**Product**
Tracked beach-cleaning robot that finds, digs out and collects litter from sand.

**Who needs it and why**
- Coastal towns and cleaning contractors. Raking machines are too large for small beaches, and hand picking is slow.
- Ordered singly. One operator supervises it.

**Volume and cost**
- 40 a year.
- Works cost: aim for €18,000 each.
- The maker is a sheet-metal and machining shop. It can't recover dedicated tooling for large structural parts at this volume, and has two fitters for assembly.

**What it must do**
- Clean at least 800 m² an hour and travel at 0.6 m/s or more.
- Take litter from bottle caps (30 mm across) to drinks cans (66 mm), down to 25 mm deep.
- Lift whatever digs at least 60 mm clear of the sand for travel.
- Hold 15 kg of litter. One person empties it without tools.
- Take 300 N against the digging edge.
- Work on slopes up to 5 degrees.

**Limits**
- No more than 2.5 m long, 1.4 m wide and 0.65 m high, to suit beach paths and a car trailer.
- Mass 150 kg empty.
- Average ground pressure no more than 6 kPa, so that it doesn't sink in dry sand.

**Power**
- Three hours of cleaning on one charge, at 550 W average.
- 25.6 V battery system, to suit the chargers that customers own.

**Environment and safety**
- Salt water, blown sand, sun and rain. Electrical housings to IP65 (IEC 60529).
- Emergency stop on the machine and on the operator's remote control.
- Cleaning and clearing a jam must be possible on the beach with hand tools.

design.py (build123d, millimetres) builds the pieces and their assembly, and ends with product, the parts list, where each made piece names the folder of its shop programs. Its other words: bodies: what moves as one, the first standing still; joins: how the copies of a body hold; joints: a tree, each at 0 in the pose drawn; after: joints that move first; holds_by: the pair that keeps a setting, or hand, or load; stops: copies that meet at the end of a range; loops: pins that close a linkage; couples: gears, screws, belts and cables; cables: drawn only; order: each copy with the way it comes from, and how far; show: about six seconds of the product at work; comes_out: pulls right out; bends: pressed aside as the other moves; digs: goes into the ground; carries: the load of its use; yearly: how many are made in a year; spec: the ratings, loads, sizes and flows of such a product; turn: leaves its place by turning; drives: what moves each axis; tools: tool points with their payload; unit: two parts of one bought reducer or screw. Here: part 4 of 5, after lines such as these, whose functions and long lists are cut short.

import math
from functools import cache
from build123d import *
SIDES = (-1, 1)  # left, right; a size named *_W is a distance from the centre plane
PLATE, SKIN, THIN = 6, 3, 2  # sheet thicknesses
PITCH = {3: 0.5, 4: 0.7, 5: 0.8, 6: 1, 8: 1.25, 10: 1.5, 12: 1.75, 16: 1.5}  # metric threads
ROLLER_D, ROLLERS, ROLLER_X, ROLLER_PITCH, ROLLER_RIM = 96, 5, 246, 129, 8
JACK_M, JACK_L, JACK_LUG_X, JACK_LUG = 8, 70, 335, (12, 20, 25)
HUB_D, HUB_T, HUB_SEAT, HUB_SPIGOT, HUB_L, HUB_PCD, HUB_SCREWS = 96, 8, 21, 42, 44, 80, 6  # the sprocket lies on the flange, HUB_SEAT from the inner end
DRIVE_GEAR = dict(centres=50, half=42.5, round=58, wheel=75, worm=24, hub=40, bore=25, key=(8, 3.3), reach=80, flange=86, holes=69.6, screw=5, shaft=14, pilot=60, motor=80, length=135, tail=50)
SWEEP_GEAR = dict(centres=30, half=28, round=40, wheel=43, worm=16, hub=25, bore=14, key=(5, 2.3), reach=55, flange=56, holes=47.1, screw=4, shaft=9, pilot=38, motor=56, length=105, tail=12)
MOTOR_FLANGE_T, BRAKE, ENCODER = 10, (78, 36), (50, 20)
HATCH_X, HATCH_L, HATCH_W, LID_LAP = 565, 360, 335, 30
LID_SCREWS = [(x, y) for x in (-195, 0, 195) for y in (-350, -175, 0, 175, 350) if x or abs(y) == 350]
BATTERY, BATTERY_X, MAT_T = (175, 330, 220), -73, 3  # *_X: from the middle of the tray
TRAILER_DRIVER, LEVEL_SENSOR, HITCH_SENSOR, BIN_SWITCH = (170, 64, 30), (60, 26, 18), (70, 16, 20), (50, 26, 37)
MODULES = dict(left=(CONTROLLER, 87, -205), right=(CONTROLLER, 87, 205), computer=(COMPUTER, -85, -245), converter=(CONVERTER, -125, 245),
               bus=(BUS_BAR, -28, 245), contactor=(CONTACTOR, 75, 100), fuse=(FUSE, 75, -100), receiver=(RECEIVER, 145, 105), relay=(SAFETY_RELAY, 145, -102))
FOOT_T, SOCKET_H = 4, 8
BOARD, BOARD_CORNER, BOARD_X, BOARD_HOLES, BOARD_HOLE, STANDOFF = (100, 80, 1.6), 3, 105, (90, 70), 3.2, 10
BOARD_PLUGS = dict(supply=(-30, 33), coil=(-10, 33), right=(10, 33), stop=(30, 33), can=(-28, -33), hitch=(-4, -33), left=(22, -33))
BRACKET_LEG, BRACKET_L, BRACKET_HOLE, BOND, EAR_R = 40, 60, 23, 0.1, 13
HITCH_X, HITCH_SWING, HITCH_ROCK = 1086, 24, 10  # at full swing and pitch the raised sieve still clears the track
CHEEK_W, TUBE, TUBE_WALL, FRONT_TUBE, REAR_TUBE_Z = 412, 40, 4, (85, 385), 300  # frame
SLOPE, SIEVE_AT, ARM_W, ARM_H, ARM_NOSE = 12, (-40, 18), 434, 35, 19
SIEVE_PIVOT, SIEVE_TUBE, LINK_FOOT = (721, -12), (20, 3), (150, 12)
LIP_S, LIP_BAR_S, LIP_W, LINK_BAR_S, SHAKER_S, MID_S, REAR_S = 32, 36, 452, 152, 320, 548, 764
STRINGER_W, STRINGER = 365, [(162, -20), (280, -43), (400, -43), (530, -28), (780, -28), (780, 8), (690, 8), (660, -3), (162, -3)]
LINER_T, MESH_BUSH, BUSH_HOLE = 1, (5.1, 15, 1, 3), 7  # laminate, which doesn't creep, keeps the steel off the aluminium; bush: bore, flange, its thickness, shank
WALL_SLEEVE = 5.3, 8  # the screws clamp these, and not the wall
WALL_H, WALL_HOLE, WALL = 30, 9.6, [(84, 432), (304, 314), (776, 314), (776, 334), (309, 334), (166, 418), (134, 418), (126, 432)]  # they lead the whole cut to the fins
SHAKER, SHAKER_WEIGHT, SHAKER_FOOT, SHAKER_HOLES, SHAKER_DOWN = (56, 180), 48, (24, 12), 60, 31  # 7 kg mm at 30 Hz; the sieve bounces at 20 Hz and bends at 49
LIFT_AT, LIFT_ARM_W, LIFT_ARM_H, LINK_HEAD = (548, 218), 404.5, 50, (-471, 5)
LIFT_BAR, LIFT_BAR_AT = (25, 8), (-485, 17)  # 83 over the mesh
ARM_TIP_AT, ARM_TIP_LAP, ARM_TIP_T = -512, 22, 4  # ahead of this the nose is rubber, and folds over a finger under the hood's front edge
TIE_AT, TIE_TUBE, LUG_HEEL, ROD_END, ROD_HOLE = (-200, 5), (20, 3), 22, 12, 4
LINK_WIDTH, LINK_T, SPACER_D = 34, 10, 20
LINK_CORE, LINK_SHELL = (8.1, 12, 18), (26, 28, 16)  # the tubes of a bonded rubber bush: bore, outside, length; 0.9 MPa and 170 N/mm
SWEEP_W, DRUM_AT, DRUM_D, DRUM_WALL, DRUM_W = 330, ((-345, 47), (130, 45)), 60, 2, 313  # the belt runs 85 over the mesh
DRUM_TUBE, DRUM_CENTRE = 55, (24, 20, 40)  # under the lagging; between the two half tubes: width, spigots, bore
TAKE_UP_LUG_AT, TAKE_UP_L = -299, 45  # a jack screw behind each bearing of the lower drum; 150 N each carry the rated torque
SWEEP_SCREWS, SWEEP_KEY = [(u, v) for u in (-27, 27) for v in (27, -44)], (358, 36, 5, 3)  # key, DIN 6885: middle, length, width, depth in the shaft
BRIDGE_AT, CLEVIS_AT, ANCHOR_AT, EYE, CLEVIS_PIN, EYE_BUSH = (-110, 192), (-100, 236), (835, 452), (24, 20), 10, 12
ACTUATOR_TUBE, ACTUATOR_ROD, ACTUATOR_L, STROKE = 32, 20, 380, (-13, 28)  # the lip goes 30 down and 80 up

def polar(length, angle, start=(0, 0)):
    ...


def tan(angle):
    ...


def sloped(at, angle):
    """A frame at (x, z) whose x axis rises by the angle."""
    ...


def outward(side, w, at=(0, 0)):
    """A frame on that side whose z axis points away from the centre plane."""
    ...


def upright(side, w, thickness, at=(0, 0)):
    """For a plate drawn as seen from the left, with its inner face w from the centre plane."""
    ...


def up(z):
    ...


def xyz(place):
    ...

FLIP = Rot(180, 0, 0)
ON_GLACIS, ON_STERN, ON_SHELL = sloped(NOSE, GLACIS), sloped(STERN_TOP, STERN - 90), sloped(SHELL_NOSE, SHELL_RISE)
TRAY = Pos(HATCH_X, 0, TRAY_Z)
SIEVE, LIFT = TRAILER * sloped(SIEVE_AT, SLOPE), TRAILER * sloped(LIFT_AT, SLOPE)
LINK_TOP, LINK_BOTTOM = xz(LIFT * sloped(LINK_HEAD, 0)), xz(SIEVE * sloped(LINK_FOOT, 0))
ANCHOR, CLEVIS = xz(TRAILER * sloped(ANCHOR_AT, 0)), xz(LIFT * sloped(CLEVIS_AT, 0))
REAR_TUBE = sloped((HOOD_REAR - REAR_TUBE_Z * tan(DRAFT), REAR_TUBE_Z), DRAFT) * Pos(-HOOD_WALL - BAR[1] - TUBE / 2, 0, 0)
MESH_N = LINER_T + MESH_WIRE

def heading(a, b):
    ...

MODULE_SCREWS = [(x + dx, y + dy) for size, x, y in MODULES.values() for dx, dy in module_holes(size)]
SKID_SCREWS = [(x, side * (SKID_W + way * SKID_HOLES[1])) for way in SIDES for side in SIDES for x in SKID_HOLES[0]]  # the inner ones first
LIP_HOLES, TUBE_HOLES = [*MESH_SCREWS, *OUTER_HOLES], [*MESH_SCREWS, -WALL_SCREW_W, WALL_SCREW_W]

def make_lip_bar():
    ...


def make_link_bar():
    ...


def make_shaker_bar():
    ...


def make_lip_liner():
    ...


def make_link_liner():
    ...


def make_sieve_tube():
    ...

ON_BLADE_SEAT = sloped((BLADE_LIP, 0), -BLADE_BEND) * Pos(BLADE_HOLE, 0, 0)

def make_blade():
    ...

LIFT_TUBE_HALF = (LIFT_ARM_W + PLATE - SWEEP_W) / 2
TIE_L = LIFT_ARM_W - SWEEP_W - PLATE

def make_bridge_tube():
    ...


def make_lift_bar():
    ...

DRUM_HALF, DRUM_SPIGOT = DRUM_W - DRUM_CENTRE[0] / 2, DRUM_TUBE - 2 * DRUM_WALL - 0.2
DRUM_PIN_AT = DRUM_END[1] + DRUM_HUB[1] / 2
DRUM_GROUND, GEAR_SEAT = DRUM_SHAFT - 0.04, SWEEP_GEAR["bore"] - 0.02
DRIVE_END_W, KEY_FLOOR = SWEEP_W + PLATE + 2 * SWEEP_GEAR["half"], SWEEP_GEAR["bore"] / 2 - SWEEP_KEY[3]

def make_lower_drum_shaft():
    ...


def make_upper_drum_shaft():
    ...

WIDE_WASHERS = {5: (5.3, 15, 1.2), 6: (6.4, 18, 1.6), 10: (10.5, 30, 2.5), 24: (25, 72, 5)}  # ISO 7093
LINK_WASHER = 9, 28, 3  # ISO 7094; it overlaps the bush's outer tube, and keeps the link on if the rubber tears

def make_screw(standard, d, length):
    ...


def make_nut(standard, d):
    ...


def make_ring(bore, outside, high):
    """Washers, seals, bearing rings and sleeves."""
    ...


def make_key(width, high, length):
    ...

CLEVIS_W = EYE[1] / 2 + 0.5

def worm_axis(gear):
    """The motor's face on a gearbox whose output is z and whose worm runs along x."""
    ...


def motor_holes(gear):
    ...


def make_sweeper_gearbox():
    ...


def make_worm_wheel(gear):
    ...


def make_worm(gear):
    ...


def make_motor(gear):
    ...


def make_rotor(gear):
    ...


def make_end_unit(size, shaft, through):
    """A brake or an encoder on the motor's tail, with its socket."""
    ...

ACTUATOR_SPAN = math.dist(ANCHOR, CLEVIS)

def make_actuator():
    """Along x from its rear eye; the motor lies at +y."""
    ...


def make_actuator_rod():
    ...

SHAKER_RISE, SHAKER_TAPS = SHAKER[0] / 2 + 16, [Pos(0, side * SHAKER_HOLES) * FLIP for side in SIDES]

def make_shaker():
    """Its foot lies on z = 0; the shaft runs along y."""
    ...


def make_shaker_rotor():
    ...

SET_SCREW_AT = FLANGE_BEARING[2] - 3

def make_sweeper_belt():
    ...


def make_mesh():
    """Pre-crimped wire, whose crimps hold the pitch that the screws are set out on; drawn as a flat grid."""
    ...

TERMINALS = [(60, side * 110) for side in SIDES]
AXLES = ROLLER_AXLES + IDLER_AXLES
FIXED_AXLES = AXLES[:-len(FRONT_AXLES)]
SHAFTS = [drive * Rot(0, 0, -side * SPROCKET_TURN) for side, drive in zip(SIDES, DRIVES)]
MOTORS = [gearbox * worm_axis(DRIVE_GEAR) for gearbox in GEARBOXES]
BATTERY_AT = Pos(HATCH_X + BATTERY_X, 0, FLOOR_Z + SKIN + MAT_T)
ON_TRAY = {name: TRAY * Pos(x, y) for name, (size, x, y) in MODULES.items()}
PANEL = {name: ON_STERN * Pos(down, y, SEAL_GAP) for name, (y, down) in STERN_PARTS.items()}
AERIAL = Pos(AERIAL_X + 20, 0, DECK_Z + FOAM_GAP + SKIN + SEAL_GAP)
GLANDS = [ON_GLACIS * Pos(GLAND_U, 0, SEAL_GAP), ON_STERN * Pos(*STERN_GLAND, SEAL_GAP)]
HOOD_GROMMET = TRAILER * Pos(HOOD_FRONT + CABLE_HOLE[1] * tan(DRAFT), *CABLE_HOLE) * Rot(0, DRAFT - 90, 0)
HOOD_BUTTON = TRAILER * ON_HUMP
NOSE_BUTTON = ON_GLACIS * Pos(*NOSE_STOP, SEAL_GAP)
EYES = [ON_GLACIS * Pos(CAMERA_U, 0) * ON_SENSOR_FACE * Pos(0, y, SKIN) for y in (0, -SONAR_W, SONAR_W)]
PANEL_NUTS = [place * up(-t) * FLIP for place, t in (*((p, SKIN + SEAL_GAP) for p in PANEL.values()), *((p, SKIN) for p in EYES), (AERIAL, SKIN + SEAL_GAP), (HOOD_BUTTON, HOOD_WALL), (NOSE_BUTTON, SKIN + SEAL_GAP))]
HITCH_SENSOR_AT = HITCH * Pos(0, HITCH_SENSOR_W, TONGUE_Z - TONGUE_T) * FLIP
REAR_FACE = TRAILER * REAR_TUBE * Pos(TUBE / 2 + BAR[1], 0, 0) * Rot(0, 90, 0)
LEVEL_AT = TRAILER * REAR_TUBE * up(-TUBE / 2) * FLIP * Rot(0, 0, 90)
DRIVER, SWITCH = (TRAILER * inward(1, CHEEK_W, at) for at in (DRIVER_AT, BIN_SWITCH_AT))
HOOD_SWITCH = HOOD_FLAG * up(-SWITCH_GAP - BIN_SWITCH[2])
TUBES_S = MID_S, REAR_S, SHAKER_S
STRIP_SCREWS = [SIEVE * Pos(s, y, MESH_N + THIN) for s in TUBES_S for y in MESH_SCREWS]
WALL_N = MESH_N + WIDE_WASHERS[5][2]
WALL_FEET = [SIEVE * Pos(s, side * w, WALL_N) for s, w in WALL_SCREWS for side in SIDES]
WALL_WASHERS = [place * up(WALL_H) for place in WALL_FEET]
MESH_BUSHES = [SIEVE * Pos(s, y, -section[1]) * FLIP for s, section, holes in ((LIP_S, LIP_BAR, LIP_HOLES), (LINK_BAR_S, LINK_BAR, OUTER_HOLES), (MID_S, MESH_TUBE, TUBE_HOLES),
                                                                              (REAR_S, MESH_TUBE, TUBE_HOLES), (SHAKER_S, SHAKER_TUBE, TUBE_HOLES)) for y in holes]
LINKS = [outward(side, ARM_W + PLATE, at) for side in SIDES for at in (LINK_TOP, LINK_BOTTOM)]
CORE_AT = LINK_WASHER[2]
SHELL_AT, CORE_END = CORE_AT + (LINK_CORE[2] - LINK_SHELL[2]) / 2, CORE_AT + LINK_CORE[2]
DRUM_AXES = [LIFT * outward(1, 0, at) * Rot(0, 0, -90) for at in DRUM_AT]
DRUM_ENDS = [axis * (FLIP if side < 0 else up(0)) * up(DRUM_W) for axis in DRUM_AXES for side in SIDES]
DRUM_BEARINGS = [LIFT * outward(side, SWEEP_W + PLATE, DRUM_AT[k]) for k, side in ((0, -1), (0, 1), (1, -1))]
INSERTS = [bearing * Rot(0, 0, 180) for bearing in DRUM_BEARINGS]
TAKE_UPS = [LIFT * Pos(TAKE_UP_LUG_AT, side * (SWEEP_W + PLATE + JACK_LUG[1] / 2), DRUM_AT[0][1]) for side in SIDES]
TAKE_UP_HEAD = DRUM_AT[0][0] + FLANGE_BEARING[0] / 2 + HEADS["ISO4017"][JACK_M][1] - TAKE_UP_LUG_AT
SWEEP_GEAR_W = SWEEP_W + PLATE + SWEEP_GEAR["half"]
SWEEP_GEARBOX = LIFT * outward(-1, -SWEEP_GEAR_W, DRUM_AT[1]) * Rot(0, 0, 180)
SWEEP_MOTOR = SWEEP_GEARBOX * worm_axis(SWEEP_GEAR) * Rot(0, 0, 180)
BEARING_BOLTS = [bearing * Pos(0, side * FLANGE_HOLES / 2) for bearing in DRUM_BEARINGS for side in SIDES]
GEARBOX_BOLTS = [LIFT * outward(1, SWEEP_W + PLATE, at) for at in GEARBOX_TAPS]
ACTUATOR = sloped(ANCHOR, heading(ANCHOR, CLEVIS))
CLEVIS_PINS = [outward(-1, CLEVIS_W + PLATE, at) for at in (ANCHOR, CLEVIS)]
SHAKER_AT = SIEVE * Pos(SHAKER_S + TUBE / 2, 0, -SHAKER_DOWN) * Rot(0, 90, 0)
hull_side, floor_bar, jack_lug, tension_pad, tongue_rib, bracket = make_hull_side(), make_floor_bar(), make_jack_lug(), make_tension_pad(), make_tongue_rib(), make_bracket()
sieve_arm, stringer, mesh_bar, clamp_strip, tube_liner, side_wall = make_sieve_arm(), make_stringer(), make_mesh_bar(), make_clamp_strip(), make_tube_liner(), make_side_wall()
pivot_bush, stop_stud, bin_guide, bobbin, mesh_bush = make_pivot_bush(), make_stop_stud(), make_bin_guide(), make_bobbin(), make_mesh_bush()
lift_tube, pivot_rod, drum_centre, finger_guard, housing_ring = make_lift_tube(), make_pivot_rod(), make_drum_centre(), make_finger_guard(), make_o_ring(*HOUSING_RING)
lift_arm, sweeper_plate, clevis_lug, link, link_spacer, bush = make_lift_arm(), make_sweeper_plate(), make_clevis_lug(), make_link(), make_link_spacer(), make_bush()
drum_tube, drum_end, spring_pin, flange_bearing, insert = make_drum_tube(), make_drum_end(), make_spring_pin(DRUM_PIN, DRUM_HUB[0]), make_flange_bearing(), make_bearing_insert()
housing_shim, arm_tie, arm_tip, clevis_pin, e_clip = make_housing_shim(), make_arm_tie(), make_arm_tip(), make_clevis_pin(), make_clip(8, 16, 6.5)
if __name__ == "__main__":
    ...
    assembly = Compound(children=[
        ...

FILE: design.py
        *[SIEVE * upright(side, STRINGER_W, PLATE) * stringer for side in SIDES],  # Stringer
        SIEVE * Pos(LIP_BAR_S, 0) * make_lip_bar(),  # Lip bar-1
        SIEVE * Pos(LINK_BAR_S, 0) * make_link_bar(),  # Link bar-1
        *[SIEVE * Pos(s, 0) * mesh_bar for s in (MID_S, REAR_S)],  # Mesh bar
        SIEVE * Pos(SHAKER_S, 0) * make_shaker_bar(),  # Shaker bar-1
        SIEVE * outward(1, 0, SIEVE_PIVOT) * make_sieve_tube(),  # Sieve tube-1
        SIEVE * Pos(LIP_BAR_S, 0) * make_lip_liner(),  # Lip liner-1
        SIEVE * Pos(LINK_BAR_S, 0) * make_link_liner(),  # Link liner-1
        *[SIEVE * Pos(s, 0) * tube_liner for s in TUBES_S],  # Tube liner
        SIEVE * Pos(LIP_S, 0, LINER_T) * make_mesh(),  # Mesh-1
        SIEVE * Pos(LIP_S, 0, MESH_N) * ON_BLADE_SEAT.inverse() * make_blade(),  # Blade-1
        *[SIEVE * Pos(s, 0, MESH_N) * clamp_strip for s in TUBES_S],  # Clamp strip
        *[SIEVE * place * side_wall for place in (up(WALL_N + WALL_H) * FLIP, up(WALL_N))],  # Side wall
        *[SIEVE * Pos(LIP_S, y, MESH_N + SKIN) * make_screw("ISO7380", 5, 30) for y in LIP_HOLES],  # Blade screw
        *[place * make_screw("ISO7380", 5, 40) for place in STRIP_SCREWS[:8]],  # Mesh screw
        *[place * make_screw("ISO7380", 5, 55) for place in STRIP_SCREWS[8:]],  # Long mesh screw
        *[place * FLIP * make_ring(*WIDE_WASHERS[5]) for place in WALL_FEET],  # Wall foot washer
        *[place * make_ring(*WALL_SLEEVE, WALL_H) for place in WALL_FEET],  # Wall sleeve
        *[place * make_ring(*WIDE_WASHERS[5]) for place in WALL_WASHERS],  # Wall washer
        *[place * up(WIDE_WASHERS[5][2]) * make_screw("ISO4762", 5, 70) for place in WALL_WASHERS[:6]],  # Wall screw
        *[place * up(WIDE_WASHERS[5][2]) * make_screw("ISO4762", 5, 90) for place in WALL_WASHERS[6:]],  # Long wall screw
        *[place * mesh_bush for place in MESH_BUSHES],  # Mesh bush
        *[place * up(MESH_BUSH[2]) * make_ring(*WIDE_WASHERS[5]) for place in MESH_BUSHES],  # Mesh washer
        *[place * up(MESH_BUSH[2] + WIDE_WASHERS[5][2]) * make_nut("ISO7040", 5) for place in MESH_BUSHES],  # Mesh nut
        SHAKER_AT * make_shaker(),  # Shaker motor-1
        SHAKER_AT * outward(-1, 0, (0, SHAKER_RISE)) * make_shaker_rotor(),  # Shaker rotor-1
        *[SHAKER_AT * up(-TUBE) * place * make_screw("ISO4762", 8, 50) for place in SHAKER_TAPS],  # Shaker screw
        *[LIFT * upright(side, LIFT_ARM_W, PLATE) * lift_arm for side in SIDES],  # Lift arm
        *[LIFT * upright(side, LIFT_ARM_W + PLATE, ARM_TIP_T) * arm_tip for side in SIDES],  # Arm tip
        *[LIFT * upright(side, SWEEP_W, PLATE) * sweeper_plate for side in SIDES],  # Sweeper plate
        *[LIFT * outward(side, SWEEP_W + LIFT_TUBE_HALF) * lift_tube for side in SIDES],  # Lift tube
        *[LIFT * outward(side, LIFT_ARM_W - TIE_L / 2, TIE_AT) * arm_tie for side in SIDES],  # Arm tie
        LIFT * sloped(BRIDGE_AT, 0) * make_bridge_tube(),  # Bridge tube-1
        *[LIFT * upright(side, CLEVIS_W, PLATE, (BRIDGE_AT[0], BRIDGE_AT[1] + TUBE / 2)) * clevis_lug for side in SIDES],  # Clevis lug
        LIFT * sloped(LIFT_BAR_AT, 0) * make_lift_bar(),  # Lift bar-1
        *[LIFT * outward(side, LIFT_ARM_W + PLATE) * bush for side in SIDES],  # Lift bush
        *[LIFT * outward(side, CHEEK_W) * pivot_rod for side in SIDES],  # Pivot rod
        *[LIFT * outward(side, CHEEK_W + PLATE) * make_screw("ISO7380", 8, 20) for side in SIDES],  # Rod screw
        *[upright(side, ARM_W + PLATE + SHELL_AT, LINK_T, LINK_TOP) * Rot(0, 0, heading(LINK_TOP, LINK_BOTTOM)) * link for side in SIDES],  # Link
        *[place * up(SHELL_AT) * make_ring(LINK_SHELL[0], LINK_SHELL[1] + 0.08, LINK_SHELL[2]) for place in LINKS],  # Link bush shell
        *[place * up(SHELL_AT) * make_ring(LINK_CORE[1], LINK_SHELL[0], LINK_SHELL[2]) for place in LINKS],  # Link bush
        *[place * up(CORE_AT) * make_ring(*LINK_CORE) for place in LINKS],  # Link bush core
        *[place * link_spacer for place in LINKS[::2]],  # Link spacer
        *[place * make_ring(*LINK_WASHER) for place in LINKS],  # Link washer
        *[place * up(CORE_END) * make_ring(*LINK_WASHER) for place in LINKS[::2]],  # Upper link washer
        *[place * up(CORE_END) * make_ring(*LINK_WASHER) for place in LINKS[1::2]],  # Lower link washer
        *[place * up(CORE_END + LINK_WASHER[2]) * make_screw("ISO7380", 8, 45) for place in LINKS[::2]],  # Upper link screw
        *[place * up(CORE_END + LINK_WASHER[2]) * make_screw("ISO7380", 8, 45) for place in LINKS[1::2]],  # Lower link screw
        *[place * up(-PLATE) * FLIP * make_nut("ISO7040", 8) for place in LINKS[1::2]],  # Link nut
        *[place * up(-DRUM_HALF / 2) * drum_tube for place in DRUM_ENDS],  # Drum tube
        *[place * up(-DRUM_HALF) * make_ring(DRUM_TUBE + 2 * BOND, DRUM_D, DRUM_HALF) for place in DRUM_ENDS],  # Drum lagging
        *[axis * drum_centre for axis in DRUM_AXES],  # Drum centre
        *[place * drum_end for place in DRUM_ENDS],  # Drum end
        *[place * up(DRUM_PIN_AT) * Rot(0, 90, 0) * spring_pin for place in DRUM_ENDS[1::2]],  # Drum pin
        DRUM_AXES[0] * make_lower_drum_shaft(),  # Lower drum shaft-1
        DRUM_AXES[1] * make_upper_drum_shaft(),  # Upper drum shaft-1
        DRUM_AXES[1] * Pos(KEY_FLOOR, 0, SWEEP_KEY[0]) * make_key(SWEEP_KEY[2], SWEEP_KEY[2], SWEEP_KEY[1]),  # Sweeper key-1
        *[place * flange_bearing for place in DRUM_BEARINGS],  # Flange bearing
        *[place * insert for place in INSERTS],  # Bearing insert
        *[place * Pos(DRUM_GROUND / 2 + 5, 0, SET_SCREW_AT) * Rot(0, 90, 0) * make_screw("ISO4026", 4, 5) for place in INSERTS],  # Insert set screw
        *[place * up(PLATE) * make_screw("ISO4762", 6, 20) for place in BEARING_BOLTS[:4]],  # Take-up screw
        *[place * up(PLATE) * make_screw("ISO4762", 6, 12) for place in BEARING_BOLTS[4:]],  # Flange bearing screw
        *[place * up(2 * SWEEP_GEAR["half"]) * make_screw("ISO4762", 6, 65) for place in GEARBOX_BOLTS],  # Sweeper gearbox screw
        *[place * up(-PLATE) * FLIP * make_nut("ISO7040", 6) for place in BEARING_BOLTS[:4]],  # Take-up nut
        *[place * jack_lug for place in TAKE_UPS],  # Take-up lug
        *[place * Pos(TAKE_UP_HEAD, 0) * Rot(0, -90, 0) * make_screw("ISO4017", JACK_M, TAKE_UP_L) for place in TAKE_UPS],  # Take-up jack screw
        *[place * Rot(0, side * 90, 0) * up(JACK_LUG[0] / 2) * make_nut("ISO4032", JACK_M) for place in TAKE_UPS for side in SIDES],  # Take-up jack nut
        SWEEP_GEARBOX * make_sweeper_gearbox(),  # Sweeper gearbox-1
        DRUM_AXES[1] * up(SWEEP_GEAR_W) * make_worm_wheel(SWEEP_GEAR),  # Sweeper worm wheel-1
        SWEEP_MOTOR * make_worm(SWEEP_GEAR),  # Sweeper worm-1
        SWEEP_MOTOR * make_motor(SWEEP_GEAR),  # Sweeper motor-1
        SWEEP_MOTOR * make_rotor(SWEEP_GEAR),  # Sweeper rotor-1
        SWEEP_MOTOR * up(SWEEP_GEAR["length"]) * make_end_unit(ENCODER, SWEEP_GEAR["shaft"], False),  # Sweeper encoder-1
        *[SWEEP_MOTOR * Pos(x, y, MOTOR_FLANGE_T) * make_screw("ISO4762", 4, 20) for x, y in motor_holes(SWEEP_GEAR)],  # Sweeper motor screw
        LIFT * outward(-1, 0) * make_sweeper_belt(),  # Sweeper belt-1
        ACTUATOR * make_actuator(),  # Lift actuator-1
        ACTUATOR * Pos(ACTUATOR_SPAN, 0, 0) * make_actuator_rod(),  # Actuator rod-1
        *[outward(-1, -EYE[1] / 2, at) * make_ring(CLEVIS_PIN + 0.1, EYE_BUSH, EYE[1]) for at in (ANCHOR, CLEVIS)],  # Eye bush
        *[place * clevis_pin for place in CLEVIS_PINS],  # Clevis pin
        *[place * up(-2 * (CLEVIS_W + PLATE) - 1.42) * e_clip for place in CLEVIS_PINS],  # Clevis clip
    ])

SHEET, BAR_STOCK, STAINLESS, ACETAL, LAMINATE = "aluminium 5052-H32", "aluminium 6061-T6", "stainless steel 316", "acetal (POM)", "phenolic laminate"
PALE, PALE_PLASTIC, BLACK, BLACK_PLASTIC, BARE = "#d2d2d2 paint", "#d6d6d6 plastic", "#161616 paint", "#262626 plastic", "aluminium"


def copies(name, *numbers):
    """copies("Roller", 3) is Roller-3; copies("Roller", 1, 5) are Roller-1 to Roller-5."""
    return [f"{name}-{k}" for k in range(numbers[0], numbers[-1] + 1)]


def share(name, k, each=1):
    """The copies of that piece on the k-th side, wheel or drum, counted from 0."""
    return copies(name, k * each + 1, k * each + each)


def one(*names):
    return [f"{name}-1" for name in names]


def pair(*names):
    return [f"{name}-{k}" for name in names for k in (1, 2)]


def joined(how, firsts, seconds):
    """Joins the copies in step; a single copy on one side meets all on the other."""
    count = max(len(firsts), len(seconds))
    return [[firsts[k * len(firsts) // count], seconds[k * len(seconds) // count], how] for k in range(count)]


def way(place, sign=1):
    """The z axis of a place."""
    return [round(sign * v, 4) for v in Plane(place).z_dir]


def put(names, direction=None, travel=60, **more):
    return {"put": names, **({"from": list(direction), "travel": travel} if direction else {}), **more}


def made(folder, material, finish, **more):
    return {"folder": folder, "material": material, "finish": finish, **more}


def standard(name, **more):
    return {"bought": name, "material": STAINLESS, "finish": "stainless steel", **more}


def unit(name, grams, finish="black paint", material=BAR_STOCK, **more):
    return {"bought": name, "grams": grams, "finish": finish, "material": material, **more}


def thread(d, start, end, male=False, pitch=None):
    return {"male": male, "d": d, "pitch": pitch or PITCH[d], "from": xyz(start), "to": xyz(end)}


def tapped(d, deep, places):
    return [thread(d, place, place * up(-deep)) for place in places]


def hinge(name, on, moves, place, axis=(0, 1, 0), **more):
    return {"name": name, "type": "hinge", "on": on, "moves": moves, "at": xyz(place), "axis": list(axis), **more}


def motor_threads(gear):
    return tapped(gear["screw"], 12, [worm_axis(gear) * Pos(x, y) for x, y in motor_holes(gear)])


M22 = {"threads": [thread(22, up(0), up(-12), True, 1.5)]}
DRIVE_MOTOR = "brushless motor 24 V 500 W 3000 rpm with Hall sensors, encoder and spring-applied brake 2 N m"
DRIVE_GEARBOX = "worm gearbox size 50, 60:1, hollow output 25"
SWEEP_MOTOR_NAME = "brushless motor 24 V 100 W 3000 rpm with encoder, IP65"
SWEEP_GEARBOX_NAME = "worm gearbox size 30, 20:1, hollow output 14"
LIFT_ACTUATOR = "linear actuator 24 V 1000 N 20 mm/s, stroke 50, 400 between the eyes when closed, self-locking screw, potentiometer and end switches, IP66"
SHAKER_MOTOR = "brushless unbalance motor 24 V 40 W 1800 rpm, 250 N, with Hall sensors, IP66"
FLANGE_UNIT = "stainless flange bearing unit KFL002, bore 15"
WHEEL_BEARING = "BEARING 6003 2RS, creep-free"  # O-rings in its outer ring keep their grip when the acetal is hot; they are not drawn
HITCH_BEARING = "stainless spherical plain bearing GEG 25 with PTFE liner and seals, 25 x 47 x 28"
BONDED_BUSH = "bonded rubber bush 8 x 28 x 18 / 16 with stainless tubes, 40 Shore A"
SLAM_LATCH = "stainless slam latch with spring and hold-open catch, throw 14"
BLIND_NUT = standard("blind self-clinching nut M5", threads=[thread(5, up(-1.4), up(8))])
WHEELS = len(AXLES)
NAMES = ("left", "right")
WHEEL_NAMES = [f"{side} roller {k + 1}" for side in NAMES for k in range(ROLLERS)] + [f"{side} {end} idler" for end in ("rear", "front") for side in NAMES]
WHEEL_COPIES = copies("Roller", 1, 2 * ROLLERS) + copies("Idler", 1, 4)
AXLE_COPIES = copies("Stub axle", 1, len(FIXED_AXLES)) + pair("Front axle")
WHEEL_SIDE = [k // ROLLERS if k < 2 * ROLLERS else k % 2 for k in range(WHEELS)]
TRACKS, SLIDES = one("Left track", "Right track"), one("Left idler slide", "Right idler slide")
UP, DOWN, AHEAD, ASTERN = (0, 0, 1), (0, 0, -1), (-1, 0, 0), (1, 0, 0)
OUT = [(0, side, 0) for side in SIDES]
IN = OUT[::-1]
HOLLOW = (HATCH_X, 0, 250)  # the room under the hatch


def through_hatch(place, *first):
    """From a place in the hull: the first moves, on to the room under the hatch, and up."""
    here = sum(map(Vector, first), Vector(xyz(place)))
    return [*map(list, first), [round(v, 1) for v in Vector(HOLLOW) - here], [0, 0, 450]]


def wheel_steps(k):
    """Axles, tensioner and wheels of one side."""
    own, side = [n for n in range(WHEELS) if WHEEL_SIDE[n] == k], NAMES[k]
    bearing = lambda n, which: [f"Wheel bearing {ring}-{2 * n + which}" for ring in ("inner", "outer")]
    inside = lambda names, place: put(names, path=through_hatch(place, [70 * v for v in IN[k]], (0, 0, 25)))
    along = lambda names, run: put(names, path=[[run, 0, 0], [60 * v for v in OUT[k]]])
    ringed = lambda name, ring, n: ({"group": f"{name.lower()} {n + 1}", "steps": [put(share(name, n)), put(share(ring, n), IN[k], 30)]}, put([f"@{name.lower()} {n + 1}"], OUT[k], 40))
    wheel = lambda n: ({"group": WHEEL_NAMES[n], "steps": [put([WHEEL_COPIES[n]]), put(bearing(n, 1), IN[k], 40), put(share("Wheel seal", n), IN[k], 40), put(bearing(n, 2), OUT[k], 40)]},
                       put([f"@{WHEEL_NAMES[n]}"], OUT[k], 100), put(share("Circlip", n), OUT[k], 40))
    return [*(step for n in own[:-1] for step in (*ringed("Stub axle", "Axle ring", n), inside(share("Axle washer", n), AXLES[n]), inside(share("Axle nut", n), AXLES[n]))),
            {"group": f"{side} jack", "steps": [put(share("Jack screw", k)), put(copies("Jack nut", 2 * k + 1), ASTERN, 70)]}, along([f"@{side} jack"], -45), along(copies("Jack nut", 2 * k + 2), 30),
            {"group": f"{side} slide", "steps": [put([SLIDES[k]]), put(share("Front axle", k), OUT[k], 30), put(share("Front axle screw", k), IN[k], 40)]}, put([f"@{side} slide"], OUT[k], 80),
            put(share("Slide washer", k, 2), OUT[k], 80), put(share("Slide screw", k, 2), OUT[k], 100),
            *(step for n in own for step in (*wheel(n), *ringed("Hub cap", "Cap ring", n)))]


def drive_steps(k):
    """Shaft cartridge, gearmotor, sprocket and belt of one side."""
    side, own = NAMES[k], lambda *names: [copy for name in names for copy in share(name, k)]
    bearing = lambda which: [f"Drive bearing {ring}-{2 * k + which}" for ring in ("inner", "outer")]
    return [{"group": f"{side} shaft", "steps": [put(own("Drive shaft")), put(bearing(1), IN[k], 110), put(bearing(2), OUT[k], 100), put(own("Bearing housing"), OUT[k], 170),
                                                 put(own("Housing shim"), OUT[k], 170), put(own("Housing ring"), OUT[k], 170), put(own("Shaft seal"), OUT[k], 70), put(own("Seal sleeve"), OUT[k], 70), put(own("Gearbox key"), list(Plane(SHAFTS[k]).x_dir), 70)]},
            put([f"@{side} shaft"], path=[[200 * v for v in IN[k]], [0, 0, 400]]),
            {"group": f"{side} gearmotor", "steps": [put(own("Drive gearbox", "Drive worm wheel", "Drive worm")), put(own("Drive motor", "Drive rotor", "Drive brake", "Drive encoder"), ASTERN, 60),
                                                     put(share("Motor screw", k, 4), ASTERN, 210)]},
            put([f"@{side} gearmotor"], path=[[150 * v for v in IN[k]], [-130, 0, 0], [0, 0, 400]]),
            put(share("Screw seal", k, 4), OUT[k], 160), put(share("Drive screw", k, 4), OUT[k], 160), put(own("Hub key"), list(Plane(SHAFTS[k]).x_dir), 40), put(own("Sprocket hub"), OUT[k]),
            put(own("Sprocket"), OUT[k], 130), put(own("End washer"), OUT[k]), put(own("End screw"), OUT[k]), put(share("Sprocket spacer", k, HUB_SCREWS), OUT[k], 70), put(share("Sprocket washer", k, HUB_SCREWS), OUT[k]), put(share("Sprocket screw", k, HUB_SCREWS), OUT[k], 90), put(own("Sprocket cap"), OUT[k]),
            put([TRACKS[k]], in_place="wound")]  # the endless belt is slipped over the wheels while the front idler is slack


def by_side(directions, travel, *names, each=1):
    return [put(share(name, k, each), directions[k], travel) for name in names for k in (0, 1)]


STERN_COPIES = one("Emergency stop button", "Isolator switch", "Charging socket", "Trailer socket", "Vent")
MODULE_COPIES = pair("Drive controller") + one("Vision computer", "Converter", "Distribution block", "Contactor", "Main fuse", "Radio stop receiver", "Safety relay")
ALONG = [round(v, 4) for v in Plane(LIFT).x_dir]
NORMAL = way(SIEVE)
UNDER = way(SIEVE, -1)
BACK = way(REAR_FACE)
LINK_BUSH = "Link bush shell", "Link bush", "Link bush core"
MESH_FASTENERS = [*copies("Blade screw", 1, 6), *copies("Mesh screw", 1, 8), *copies("Long mesh screw", 1, 4), *copies("Wall screw", 1, 6), *pair("Long wall screw")]

ORDER = [
    put(one("Hull belly")), put(pair("Sensor clinch nut"), path=[[20, 0, -22], [300, 0, 0], [0, 0, 300]]),  # the clinch nuts are pressed in before the hull is welded
    put(pair("Stern frame"), path=[[-40, 0, 0], [0, 0, 400]]), *(put(share("Floor rib", k), path=[[-120 * side, 0, 0], [0, 0, 400]]) for k, side in enumerate(SIDES)), put(pair("Floor bar"), UP, 400),
    *(step for k, side in enumerate(NAMES) for step in (
        {"group": f"{side} hull side", "steps": [put(share("Hull side", k)), put(share("Tension pad", k), IN[k]), put(share("Jack lug", k), OUT[k])]}, put([f"@{side} hull side"], OUT[k]))),
    {"group": "deck", "steps": [put(one("Hull deck")), put(copies("Lid clinch nut", 1, len(LID_SCREWS)), DOWN, 300)]}, put(["@deck"], UP, 400),
    {"group": "tongue", "steps": [put(one("Tongue")), put(one("Hitch boss"), DOWN), put(pair("Tongue rib"), DOWN, 80), put(one("Tongue rim"), DOWN, 80)]},
    put(["@tongue"], ASTERN, 160), put(one("Hitch bush"), UP), put(one("Hitch race", "Hitch ball"), UP),
    *wheel_steps(0), *wheel_steps(1), *drive_steps(0), *drive_steps(1),
    put(copies("Panel seal", 1, len(PANEL)), path=[[20 * v for v in way(ON_STERN)], [400, 0, -40]]), put(STERN_COPIES, path=[[55 * v for v in way(ON_STERN)], [400, 0, -40]]),
    *(put(share("Panel nut", n), path=through_hatch(place, [50 * v for v in way(place)])) for n, place in enumerate(PANEL_NUTS[:len(PANEL)])),
    put(copies("Panel seal", 7), way(NOSE_BUTTON), 100), put(copies("Emergency stop button", 3), way(NOSE_BUTTON), 100),
    put(copies("Panel nut", 11), path=through_hatch(PANEL_NUTS[10], [50 * v for v in way(PANEL_NUTS[10])])),
    *(step for k, place in enumerate(GLANDS) for step in (
        *(put(share(name, k), path=[[20 * v for v in way(place)], [400 * SIDES[k], 0, -20 * k]]) for name in ("Gland seal", "Sensor gland")), put(share("Gland nut", k), path=through_hatch(place, [30 * v for v in way(place, -1)])))),
    {"group": "tray", "steps": [put(one("Tray")), put(MODULE_COPIES, UP, 120), put(copies("Module screw", 1, len(MODULE_SCREWS)), UP, 120), put(copies("Board standoff", 1, 4), UP),
                                put(one("Control board"), UP, 110), put(copies("Board screw", 1, 4), UP, 110)]},
    put(["@tray"], UP, 450), put(copies("Tray screw", 1, 4), UP, 450), put(one("Battery mat"), UP, 450), put(one("Battery"), UP, 450),
    {"group": "strap", "steps": [put(one("Battery strap")), put(one("Strap pad"), DOWN, 250)]}, put(["@strap"], UP, 450), put(pair("Strap screw"), UP, 450),
    {"group": "sensor bar", "steps": [put(one("Sensor bracket")), put(one("Camera") + pair("Obstacle sensor"), path=[[14.5 * v for v in way(EYES[0])], [0, 0, 60]]), put(copies("Panel nut", 6, 8), way(EYES[0], -1))]},
    put(["@sensor bar"], way(ON_GLACIS), 250), put(pair("Sensor screw"), way(ON_GLACIS), 250),
    {"group": "lid", "steps": [put(one("Lid")), put(copies("Panel seal", len(PANEL) + 1), UP), put(one("Aerial"), UP), put(copies("Panel nut", 9), DOWN), put(one("Lid gasket"), DOWN),
                               put(copies("Lid spacer", 1, len(LID_SCREWS)), DOWN)]},
    put(["@lid"], UP, 150), put(copies("Lid screw", 1, len(LID_SCREWS)), UP, 160),
    {"group": "shell", "steps": [put(one("Shell")), put(one("Blister"), way(ON_SHELL)), put(copies("Shell bracket", 1, 6), DOWN, 250)]},
    put(["@shell"], UP, 350), *by_side(OUT, 260, "Shell screw", each=3),
    put(one("Hitch angle sensor"), DOWN, 100), put(pair("Hitch sensor screw"), DOWN, 100),
    {"group": "trailer", "steps": [
        put(one("Skid pan")), put(one("Cheek"), OUT[0]), put(one("Front tube", "Rear tube"), OUT[1]), put(copies("Cheek", 2), OUT[1]), put(one("Drawbar seat"), AHEAD, 150), put(pair("Anchor lug"), way(REAR_TUBE), 160), put(one("Screw strip"), BACK), put(one("Switch plate"), DOWN),
        put(pair("Skid"), DOWN), put(pair("Bin guide"), ASTERN, 200), put(copies("Skid screw", 1, 4) + copies("Guide screw", 1, 4), DOWN),
        *(put(copies(name, 1, len(SKID_SCREWS)), path=[[0, 0, 30], [200, 0, 0]]) for name in ("Skid washer", "Skid nut")), *(put(names, path=[[0, -60, 0], [90, 0, 0]]) for names in (one("Bin switch"), pair("Switch screw"))),
        put(one("Bin level sensor"), path=[[0, 0, -30], [90, 0, 0]]), put(pair("Level sensor screw"), path=[[0, 0, -30], [90, 0, 0]]),
        put(one("Hood switch"), BACK, 100), put(pair("Hood switch screw"), BACK, 100),
        put(one("Trailer driver"), UP, 200), put(copies("Driver screw", 1, 4), path=[[0, -50, 0], [0, 0, 200]]),

        {"group": "lift frame", "steps": [
            put(one("Bridge tube")), *by_side(OUT, 30, "Sweeper plate", "Take-up lug", "Lift tube", "Arm tie", "Lift arm", "Link spacer", "Lift bush"), put(pair("Clevis lug"), UP),
            put(one("Lift bar"), AHEAD, 120), *by_side(OUT, 130, "Arm tip", "Pivot rod"),
            *(step for k, side in enumerate(NAMES) for step in (
                {"group": f"{side} take-up", "steps": [put(share("Take-up jack screw", k)), put(copies("Take-up jack nut", 2 * k + 1), ALONG, 50)]},
                put([f"@{side} take-up"], path=[[-40 * v for v in ALONG], [0, 0, 300]]), put(copies("Take-up jack nut", 2 * k + 2), path=[[25 * v for v in ALONG], [0, 0, 300]]))),
            put(["Flange bearing-1", "Bearing insert-1", "Flange bearing-3", "Bearing insert-3"], path=[[0, -30, 0], [0, 0, 300]]), put(["Flange bearing-2", "Bearing insert-2"], path=[[0, 30, 0], [0, 0, 300]]),
            put(pair("Flange bearing screw"), OUT[0], 100),
            *(step for k, drum in enumerate(("lower drum", "upper drum")) for step in (
                {"group": drum, "steps": [put(share("Drum centre", k)), *(put(copies(name, 2 * k + n + 1), OUT[n], 320) for name in ("Drum tube", "Drum lagging", "Drum end") for n in (0, 1))]},
                put([f"@{drum}"], NORMAL, 300))),
            put(one("Lower drum shaft", "Upper drum shaft"), OUT[0], 800), put(pair("Drum pin"), NORMAL, 250),
            put(copies("Take-up nut", 1, 4), path=[[-60 * v for v in ALONG], [0, 0, 300]]),
            *(put(share("Take-up screw", k, 2), path=[[45 * v for v in OUT[k]], [0, 0, 300]]) for k in (0, 1)),
            put(copies("Insert set screw", 1, 3), path=[[-25 * v for v in ALONG], [0, 0, 300]]),
            put(one("Sweeper key"), NORMAL, 250),
            {"group": "sweeper gearmotor", "steps": [put(one("Sweeper gearbox", "Sweeper worm wheel", "Sweeper worm")), put(one("Sweeper motor", "Sweeper rotor", "Sweeper encoder"), way(SWEEP_MOTOR)),
                                                     put(copies("Sweeper motor screw", 1, 4), way(SWEEP_MOTOR), 160)]},
            put(["@sweeper gearmotor"], OUT[1], 100), put(copies("Sweeper gearbox screw", 1, 4), OUT[1], 100),
            put(one("Sweeper belt"), in_place="wound")]},  # led round the drums and laced
        put(["@lift frame"], path=[[-60, 0, -40], [0, 0, -500]]), *by_side(OUT, 40, "Rod screw"),
        *(step for k, side in enumerate(NAMES) for step in (
            {"group": f"{side} mount", "steps": [put(share("Pivot block", k)), put(share("Rubber mount", k, 2), OUT[k], 30)]}, put([f"@{side} mount"], path=[[-30, 0, 0], [0, 0, -300]]))),
        *by_side(OUT, 40, "Block screw", each=2),
        {"group": "sieve", "steps": [
            put(one("Sieve tube")), put(one("Stringer"), OUT[0], 80), put(pair("Mesh bar") + one("Shaker bar"), NORMAL), put(copies("Stringer", 2), OUT[1], 80), put(one("Link bar"), UNDER), *by_side(OUT, 30, "Sieve arm"), put(one("Lip bar"), UNDER),
            put(pair("Pivot bush"), UP), put(copies("Pivot bush", 3, 4), DOWN),
            put(one("Lip liner", "Link liner") + copies("Tube liner", 1, 3), NORMAL, 100), put(one("Mesh"), NORMAL, 100), put(copies("Wall foot washer", 1, len(WALL_FEET)), NORMAL, 100),
            put(one("Blade") + copies("Clamp strip", 1, 3) + pair("Side wall"), NORMAL, 100), *(put(copies(name, 1, len(WALL_FEET)), NORMAL, 100) for name in ("Wall sleeve", "Wall washer")),
            put(MESH_FASTENERS, NORMAL, 160), *(put(copies(name, 1, len(MESH_BUSHES)), UNDER) for name in ("Mesh bush", "Mesh washer", "Mesh nut")),
            put(one("Shaker motor", "Shaker rotor"), UNDER), put(pair("Shaker screw"), path=[[-60 * v for v in way(SHAKER_AT)], [0, 0, -60]])]},
        put(["@sieve"], path=[[0, 0, -16], [-14, 0, 0], [-12, 0, -2], [0, 0, -300]]), put(pair("Pivot cap"), DOWN, 200), put(copies("Cap screw", 1, 4), DOWN, 200),
        *by_side(OUT, 40, "Link washer", each=2),
        *(step for k in (0, 1) for step in ({"group": f"{NAMES[k]} link", "steps": [put(share("Link", k)), *(put([f"{name}-{2 * k + n}" for name in LINK_BUSH], OUT[k], 30) for n in (1, 2))]}, put([f"@{NAMES[k]} link"], OUT[k]))),
        put(pair("Link nut"), path=[[32 * v for v in NORMAL], [-150, 0, 0]]), *by_side(OUT, 80, "Upper link washer", "Lower link washer", "Upper link screw", "Lower link screw"),
        put(one("Lift actuator", "Actuator rod") + pair("Eye bush"), UP, 150), put(pair("Clevis pin"), path=[[0, -50, 0], [0, 0, 120]]), put(pair("Clevis clip"), AHEAD, 20),
        {"group": "hood", "steps": [put(one("Hood")), put(copies("Emergency stop button", 2), way(HOOD_BUTTON)), put(copies("Panel nut", 10), path=[[-45 * v for v in way(HOOD_BUTTON)], [0, 0, -450]]),
                                    put(one("Hood grommet"), AHEAD, 30), put(one("Hood flag"), path=[[-20, 0, 0], [0, 0, -300]]), *(put(share("Finger guard", k), path=[[20 * v for v in IN[k]], [0, 0, -260]]) for k in (0, 1))]},
        put(["@hood"], path=[[9, 0, 55], [0, 0, 500]]), put(copies("Hood spacer", 1, 4), BACK), put(pair("Hood washer"), BACK),
        {"group": "drawbar", "steps": [put(one("Drawbar")), put(one("Pin boss"), UP), put(pair("Stop stud") + one("Ball boss", "Magnet post"), DOWN),
                                       put(one("Boss peg"), UP), put(pair("Stop buffer"), DOWN), put(one("Hitch magnet"), OUT[1])]},
        put(["@drawbar"], AHEAD, 250), put(copies("Drawbar screw", 1, 4), path=[[0, 0, -30], [-15, 0, 0], [0, 0, -150], [-220, 0, 0]]),
        {"group": "bin", "steps": [put(one("Bin")), *by_side(OUT, 30, "Bin end", "Grip trim"), put(one("Bin handle"), ASTERN), put(pair("Handle screw"), path=[[-30, 0, 0], [0, 0, 120]]),
                                   put(one("Bin flag"), OUT[1]), put(pair("Flag screw"), path=[[0, -30, 0], [0, 0, 120]])]}, put(["@bin"], ASTERN, 260),
        put(one("Bin latch", "Latch bolt"), BACK), put(copies("Hood screw", 1, 4), BACK)]},
    put(["@trailer"], path=[[0, 0, 40], [500, 0, 0]]),  # to couple, the plug goes in first, and the drawbar is lowered onto the ball
    {"group": "pin", "steps": [put(one("Hitch pin")), put(one("Pin cap"), UP)]}, put(["@pin"], UP, 160),
    *(put(one(name), path=[[0, 0, -50], [0, 500, 0]]) for name in ("Hitch spring", "Hitch washer")), put(one("Spring cotter"), OUT[1], 500), put(one("Trailer plug"), path=[[15 * v for v in way(ON_STERN)], [150, 0, -30], [0, 600, 0]])]


def lead(d, finish, *corners):
    """A cable with bends of four diameters, tied to the hull. A body's name ties what follows to that body, and the corner after the name is a free bight."""
    body, free, points = "hull", False, []
    for corner in corners:
        if isinstance(corner, str):
            body, free = corner, bool(points)
        else:
            points.append((body, corner.position if isinstance(corner, Location) else Vector(corner), free))
            free = False
    ways = [(b[1] - a[1]).normalized() for a, b in zip(points, points[1:])]
    through = [(*points[0][:2], ways[0])]
    for (body, at, free), before, after in zip(points[1:], ways, ways[1:]):
        back = 4 * d * tan(before.get_angle(after) / 2)
        through += [] if free else [(body, at - before * back, before), (body, at + after * back, after)]
    through.append((*points[-1][:2], ways[-1]))
    return {"d": d, "finish": finish, "through": [[body, [round(v, 2) for v in at], [round(v, 3) for v in along]] for body, at, along in through]}


def port(name, x, y=0):
    """A socket on top of a module."""
    return ON_TRAY[name] * Pos(x, y, MODULES[name][0][2] + SOCKET_H)


def plug(name, x=0):
    return TRAY * Pos(BOARD_X + x, 0, STANDOFF + BOARD[2]) * Pos(BOARD_PLUGS[name])


def rise(place, z):
    return place, (*xyz(place)[:2], z)


def jumper(d, finish, start, end, z, *via):
    """From one upright socket to another, at that height."""
    return lead(d, finish, *rise(start, z), *((*at, z) for at in via), *rise(end, z)[::-1])


def into(place, run):
    return place * up(run), place


def behind(name, deep, y=0, down=0):
    return into(PANEL[name] * Pos(down, y, -deep) * FLIP, 45)


def motor_socket(motor, gear, size, along):
    return motor * Pos(0, size / 2 + SOCKET_H, gear["length"] + along) * Rot(-90, 0, 0)


def from_driver(x, run):
    return "trailer", *into(DRIVER * Pos(x, 0, TRAILER_DRIVER[2] + SOCKET_H), run)[::-1]


def side_socket(place, size, high):
    return place * Pos(0, size[1] / 2, high) * Rot(-90, 0, 0)


RED, DARK, GREY, GREEN = "red rubber", "black rubber", "grey rubber", "green rubber"
MINUS, PLUS = (BATTERY_AT * Pos(x, y, BATTERY[2] + SOCKET_H) for x, y in TERMINALS[::-1])
GLAND_WAYS = [GLANDS[0] * Pos(polar(2.4, angle)) for angle in (180, -60, 60)]
CHEEK_RUN = CHEEK_W - 8

# Supply rails
#   25.6 V, 125 A  battery > main fuse > isolator > contactor > the block's switched bar; contactor's input > the block's standing bar; the block's minus bar > battery; all 25 mm2
#   25.6 V, 50 A   switched bar > a fuse for each drive controller, 2 x 6 mm2          25.6 V, 15 A   switched bar > fuse > trailer socket > trailer driver, 2 x 1.5 mm2
#   25.6 V, 5 A    standing bar > a fuse each for converter and control board, 0.75 mm2
#   25.6 V, 2 A    standing bar > a fuse each for radio stop receiver and safety relay, each with its own lead back to the minus bar, 2 x 0.5 mm2
#   29.2 V, 15 A   charging socket > 20 A fuse beside the main fuse > battery, 4 mm2; it charges with isolator and contactor open
#   12 V, 5 A      converter > vision computer, which feeds camera (5 V), obstacle sensors (12 V) and aerial
#   3.3 V, 0.5 A   on the control board, for its controller and the hitch angle sensor
# Drives and inputs
#   track motors (24 A, 48 A peak) and their Hall sensors: drive controllers, 3 x 6 mm2 + 5 cores; track encoders: drive controllers, 6 cores
#   track brakes (0.6 A each) and contactor coil (0.15 A): switched outputs of the control board, 2 x 0.5 mm2
#   stop circuit: two pulsed channels run from the safety relay through the two contacts of the nose's button, whose lead of four cores comes back to free terminals of the relay,
#     and on through those of the radio stop, of the stern's button and of the hood's button, and back;
#     they take four cores of the hitch cable, and without the trailer two links in the socket's cap close them; an open channel, or a short to the supply, to minus or to each other, drops the relay
#   safety relay: one output, in series with a contact that the charging plug opens, feeds the board's three outputs (J4), so contactor and brakes drop; two more cut the drive controllers' enable inputs;
#     these circuits stay inside the hull; it is reset from the radio stop's start contact, and only while the contactor's mirror contact shows it open
#   lift actuator (4 A) with its potentiometer and end switches, sweeper motor (5 A) and encoder, shaker motor (2 A), bin level sensor: trailer driver
#   bin switch and hood switch, in series, which see the steel flags of bin and hood: the trailer driver's enable input, so that nothing in the trailer runs while the bin is out or the hood is tilted
#   CAN: vision computer > left controller > control board > right controller > trailer socket > trailer driver
# Power: 550 W while digging at 0.3 m/s, the controller's limit with the lip down; 0.7 m/s with the lip up
# The plugs at modules and motors, and the ties that hold the cables every 150, are not drawn
CABLES = [
    jumper(9, RED, PLUS, port("fuse", -10, -8), 322),
    lead(9, RED, *rise(port("fuse", 15, -8), 200), (740, -217, 212), *behind("isolator", 40, 5)),
    lead(9, RED, *rise(port("contactor", -15, -8), 270), (720, -235, 235), *behind("isolator", 40, -5)),
    jumper(9, RED, port("contactor", 15, -8), port("bus", 23, -9), 200, (660, 170)),
    jumper(9, RED, port("contactor", -15, 8), port("bus", -1, -9), 176),
    jumper(9, DARK, MINUS, port("bus", 11, -9), 322),
    jumper(9, DARK, port("bus", 23, 9), port("right", -32), 155),
    jumper(9, DARK, port("bus", 11, 9), port("left", -38), 218, (614, 232), (592, -140)),
    lead(7, DARK, *rise(port("bus", -1, 9), 235), (600, 280, 235), (700, 150, 222), *behind("trailer", 24, 4)),
    lead(5, RED, *rise(port("fuse", 15, 9), 225), (755, -115, 215), *behind("charge", 24, 4)),
    lead(5, DARK, *rise(port("bus", -13, 9), 255), (610, 266, 255), (712, 60, 190), (755, -126, 190), *behind("charge", 24, -4)),
    jumper(5, DARK, port("bus", -25, 9), port("converter", 20), 135),
    jumper(5, DARK, port("bus", -13, -9), plug("supply"), 150, (590, 175), (595, 50)),
    jumper(5, DARK, port("converter", -20), port("computer", -54), 200, (385, 200), (385, -200)),
    jumper(4, GREY, plug("coil"), port("contactor", 18, 9), 156, (682, 75)),
    jumper(4, DARK, port("bus", -25, -13), port("receiver", 5, -12), 166, (595, 190)),
    jumper(4, DARK, port("bus", -25, -4), port("relay", -5, 32), 228, (588, 180), (588, -30)),
    jumper(4, GREY, plug("stop"), port("relay", 5, 32), 200),
    jumper(4, GREY, port("relay", -5, 20), port("receiver", -5, -12), 215, (680, -50), (680, 60)),
    lead(4, GREY, *rise(port("relay", -5, -20), 352), (385, -122, 352), *into(NOSE_BUTTON * up(-40) * FLIP, 45)),
    jumper(4, GREY, port("relay", -5, 8), port("contactor", 4, 9), 246),
    jumper(4, GREY, port("relay", -5, -32), port("left", 30), 190),
    jumper(4, GREY, port("relay", 5, 20), port("right", 30), 256, (745, -40), (745, 170)),
    lead(4, GREY, *rise(port("receiver", 5, 12), 150), (750, 229, 210), *behind("stop", 40, 4)),
    lead(4, GREY, *behind("stop", 40, -4)[::-1], *behind("trailer", 24, 0, -6)),
    lead(4, GREY, *behind("trailer", 24, 0, 6)[::-1], (765, -60, 236), *rise(port("relay", 5, 8), 236)[::-1]),
    lead(4, GREY, *rise(port("relay", 5, -32), 196), *behind("charge", 24, 0, -6)),
    *(cable for side, motor in zip(NAMES, MOTORS) for cable in (
        jumper(10, DARK, port(side, 22), motor_socket(motor, DRIVE_GEAR, DRIVE_GEAR["motor"], -22), 338),
        jumper(5, GREY, port(side, 40), motor_socket(motor, DRIVE_GEAR, ENCODER[0], BRAKE[1] + ENCODER[1] / 2), 308),
        jumper(4, GREY, plug(side), motor_socket(motor, DRIVE_GEAR, BRAKE[0], BRAKE[1] / 2), 322))),
    jumper(4, GREEN, port("computer", 50), port("left", -24), 190, (625, -245)),
    jumper(4, GREEN, port("left", -10), plug("can", -2.5), 140, (600, -140), (600, -70)),
    jumper(4, GREEN, plug("can", 2.5), port("right", -10), 140, (735, -5), (735, 140)),
    lead(4, GREEN, *rise(port("right", 4), 150), (760, 112, 200), *behind("trailer", 24, -4)),
    lead(4, GREY, *rise(port("computer", 0), 305), *rise(AERIAL * Pos(0, -4, -20), 305)[::-1]),
    jumper(4, GREY, port("receiver", -5, 12), AERIAL * Pos(0, 4, -20), 335),
    *(lead(4, GREY, *into(eye * up(deep), 16)[::-1], gland * up(55), gland * up(-40 - 6 * k), (350 + 8 * k, -245, 250 - 8 * k), *rise(port("computer", -18 - 12 * k), 250 - 8 * k)[::-1])
      for k, (eye, deep, gland) in enumerate(zip(EYES, (32, 26, 26), GLAND_WAYS))),
    lead(4, GREY, *rise(plug("hitch"), 170), GLANDS[1] * up(-70), GLANDS[1] * up(50), *into(HITCH_SENSOR_AT * Pos(12 - HITCH_SENSOR[0] / 2, 0, 14) * Rot(0, -90, 0), 40)),
    lead(8, DARK, *into(PANEL["trailer"] * up(54), 18)[::-1], (990, 95, 266), (1020, 10, 240), "trailer", (HITCH_X, -10, 222), (1170, 0, 250), HOOD_GROMMET * up(60),
         HOOD_GROMMET * up(-45), (1352, 334, 330), *from_driver(-62, 40)[:0:-1]),
    lead(4, GREY, *from_driver(62, 20), (1660, 356, 390), "lift frame", (1735, 364, 425), *into(motor_socket(SWEEP_MOTOR, SWEEP_GEAR, ENCODER[0], ENCODER[1] / 2), 50)),
    lead(7, DARK, *from_driver(42, 36), (1670, 348, 362), "lift frame", (1745, 384, 345), *into(motor_socket(SWEEP_MOTOR, SWEEP_GEAR, SWEEP_GEAR["motor"], -22), 75)),
    lead(6, DARK, *from_driver(18, 46), (1640, 345, 335), (1700, CHEEK_RUN, 320), (1905, CHEEK_RUN, 300), (1905, CHEEK_RUN, 230), (1895, CHEEK_RUN, 200), "sieve", (1872, CHEEK_RUN, 160),
         SIEVE * Pos(630, CHEEK_RUN, -45), SIEVE * Pos(630, 350, -34), SHAKER_AT * Pos(2, 350, SHAKER_RISE + 68), *into(SHAKER_AT * up(SHAKER_RISE + SHAKER[0] / 2), 40)),
    lead(6, DARK, *from_driver(0, 46), (1620, 345, 425), (1700, CHEEK_RUN, 408), (1995, CHEEK_RUN, 408), (2120, CHEEK_RUN, 345), (2120, 220, 350), "actuator", (2110, 140, 340),
         *into(ACTUATOR * Pos(44, 44, ACTUATOR_TUBE / 2 + 3), 75)),
    lead(4, GREY, *from_driver(-18, 46), (1620, 345, 440), (1700, CHEEK_RUN, 417), (1998, CHEEK_RUN, 417), (2140, CHEEK_RUN, 346), (2140, 300, 290), (2130, 0, 268), LEVEL_AT * Pos(0, LEVEL_SENSOR[1] / 2, 11)),
    lead(4, GREY, *from_driver(-32, 24), (1600, 362, 425), (1700, CHEEK_RUN, 399), (1990, CHEEK_RUN, 399), (2130, CHEEK_RUN, 362), (2130, 60, 370), *into(HOOD_BUTTON * up(-40) * FLIP, 20)),
    lead(4, GREY, *from_driver(-46, 24), (1590, 366, 432), (1700, CHEEK_RUN, 390), (1986, CHEEK_RUN, 390), (2146, CHEEK_RUN, 315), (2146, CHEEK_RUN, 250), *into(side_socket(SWITCH, BIN_SWITCH, 10), 40)),
    lead(4, GREY, "trailer", HOOD_SWITCH * Pos(13, 0, 20), (2180, 402, 258.5), side_socket(SWITCH * Pos(8, 0), BIN_SWITCH, 10)),
]

product = {
    "name": "Tracked beach-cleaning robot with towed sieve",
    "yearly": 40,
    "pieces": {
        "Hull side": made("hull_side", SHEET, PALE),
        "Hull belly": made("hull_belly", SHEET, PALE),
        "Hull deck": made("hull_deck", SHEET, PALE),
        "Floor rib": made("floor_rib", SHEET, PALE),
        "Stern frame": made("stern_frame", SHEET, PALE),
        "Floor bar": made("floor_bar", BAR_STOCK, PALE),
        "Jack lug": made("jack_lug", BAR_STOCK, PALE),
        "Tension pad": made("tension_pad", BAR_STOCK, PALE),
        "Left idler slide": made("left_slide", BAR_STOCK, BARE),
        "Right idler slide": made("right_slide", BAR_STOCK, BARE),
        "Housing shim": made("housing_shim", SHEET, BARE),
        "Tongue": made("tongue", SHEET, PALE),
        "Tongue rim": made("tongue_rim", SHEET, PALE),
        "Tongue rib": made("tongue_rib", SHEET, PALE),
        "Hitch boss": made("hitch_boss", BAR_STOCK, PALE),
        "Lid": made("lid", SHEET, PALE),
        "Lid gasket": made("lid_gasket", "foam", "black rubber"),
        "Tray": made("tray", SHEET, BARE),
        "Battery mat": made("battery_mat", "rubber EPDM", "black rubber"),
        "Strap pad": made("strap_pad", "foam", "black rubber"),
        "Battery strap": made("battery_strap", SHEET, BARE),
        "Sensor bracket": made("sensor_bracket", SHEET, PALE),
        "Control board": made("control_board", "FR4", "green plastic"),
        "Shell": made("shell", "ASA", PALE_PLASTIC),
        "Blister": made("blister", "ASA", PALE_PLASTIC),
        "Shell bracket": made("bracket", SHEET, BARE),
        "Left track": made("left_track", "rubber NR", "#2b2b2b rubber"),
        "Right track": made("right_track", "rubber NR", "#2b2b2b rubber"),
        "Sprocket": made("sprocket", "HDPE", BLACK_PLASTIC),
        "Sprocket cap": made("sprocket_cap", "HDPE", BLACK_PLASTIC),
        "Sprocket hub": made("sprocket_hub", STAINLESS, "stainless steel"),
        "Drive shaft": made("drive_shaft", STAINLESS, "stainless steel"),
        "Bearing housing": made("bearing_housing", BAR_STOCK, BLACK),
        "Seal sleeve": made("seal_sleeve", STAINLESS, "stainless steel"),
        "Roller": made("roller", ACETAL, BLACK_PLASTIC),
        "Idler": made("idler", ACETAL, BLACK_PLASTIC),
        "Hub cap": made("hub_cap", ACETAL, BLACK_PLASTIC),
        "Stub axle": made("stub_axle", STAINLESS, "stainless steel"),
        "Front axle": made("front_axle", STAINLESS, "stainless steel"),
        "Hitch bush": made("hitch_bush", ACETAL, PALE_PLASTIC),
        "Hitch pin": made("hitch_pin", STAINLESS, "stainless steel"),
        "Pin cap": made("pin_cap", ACETAL, PALE_PLASTIC),
        "Drawbar": made("drawbar", BAR_STOCK, PALE),
        "Pin boss": made("pin_boss", BAR_STOCK, PALE),
        "Ball boss": made("ball_boss", BAR_STOCK, PALE),
        "Magnet post": made("magnet_post", BAR_STOCK, PALE),
        "Stop stud": made("stop_stud", BAR_STOCK, PALE),
        "Cheek": made("cheek", SHEET, PALE),
        "Front tube": made("front_tube", BAR_STOCK, PALE),
        "Rear tube": made("rear_tube", BAR_STOCK, PALE),
        "Screw strip": made("screw_strip", BAR_STOCK, PALE),
        "Switch plate": made("switch_plate", SHEET, PALE),
        "Drawbar seat": made("drawbar_seat", BAR_STOCK, PALE),
        "Anchor lug": made("anchor_lug", SHEET, PALE),
        "Skid pan": made("skid_pan", SHEET, PALE),
        "Skid": made("skid", "HDPE", PALE_PLASTIC),
        "Bin guide": made("bin_guide", "HDPE", PALE_PLASTIC),
        "Hood": made("hood", "ASA", PALE_PLASTIC),
        "Finger guard": made("finger_guard", "rubber EPDM", "#d6d6d6 rubber"),
        "Bin": made("bin", SHEET, PALE),
        "Bin flag": made("bin_flag", STAINLESS, "stainless steel"),
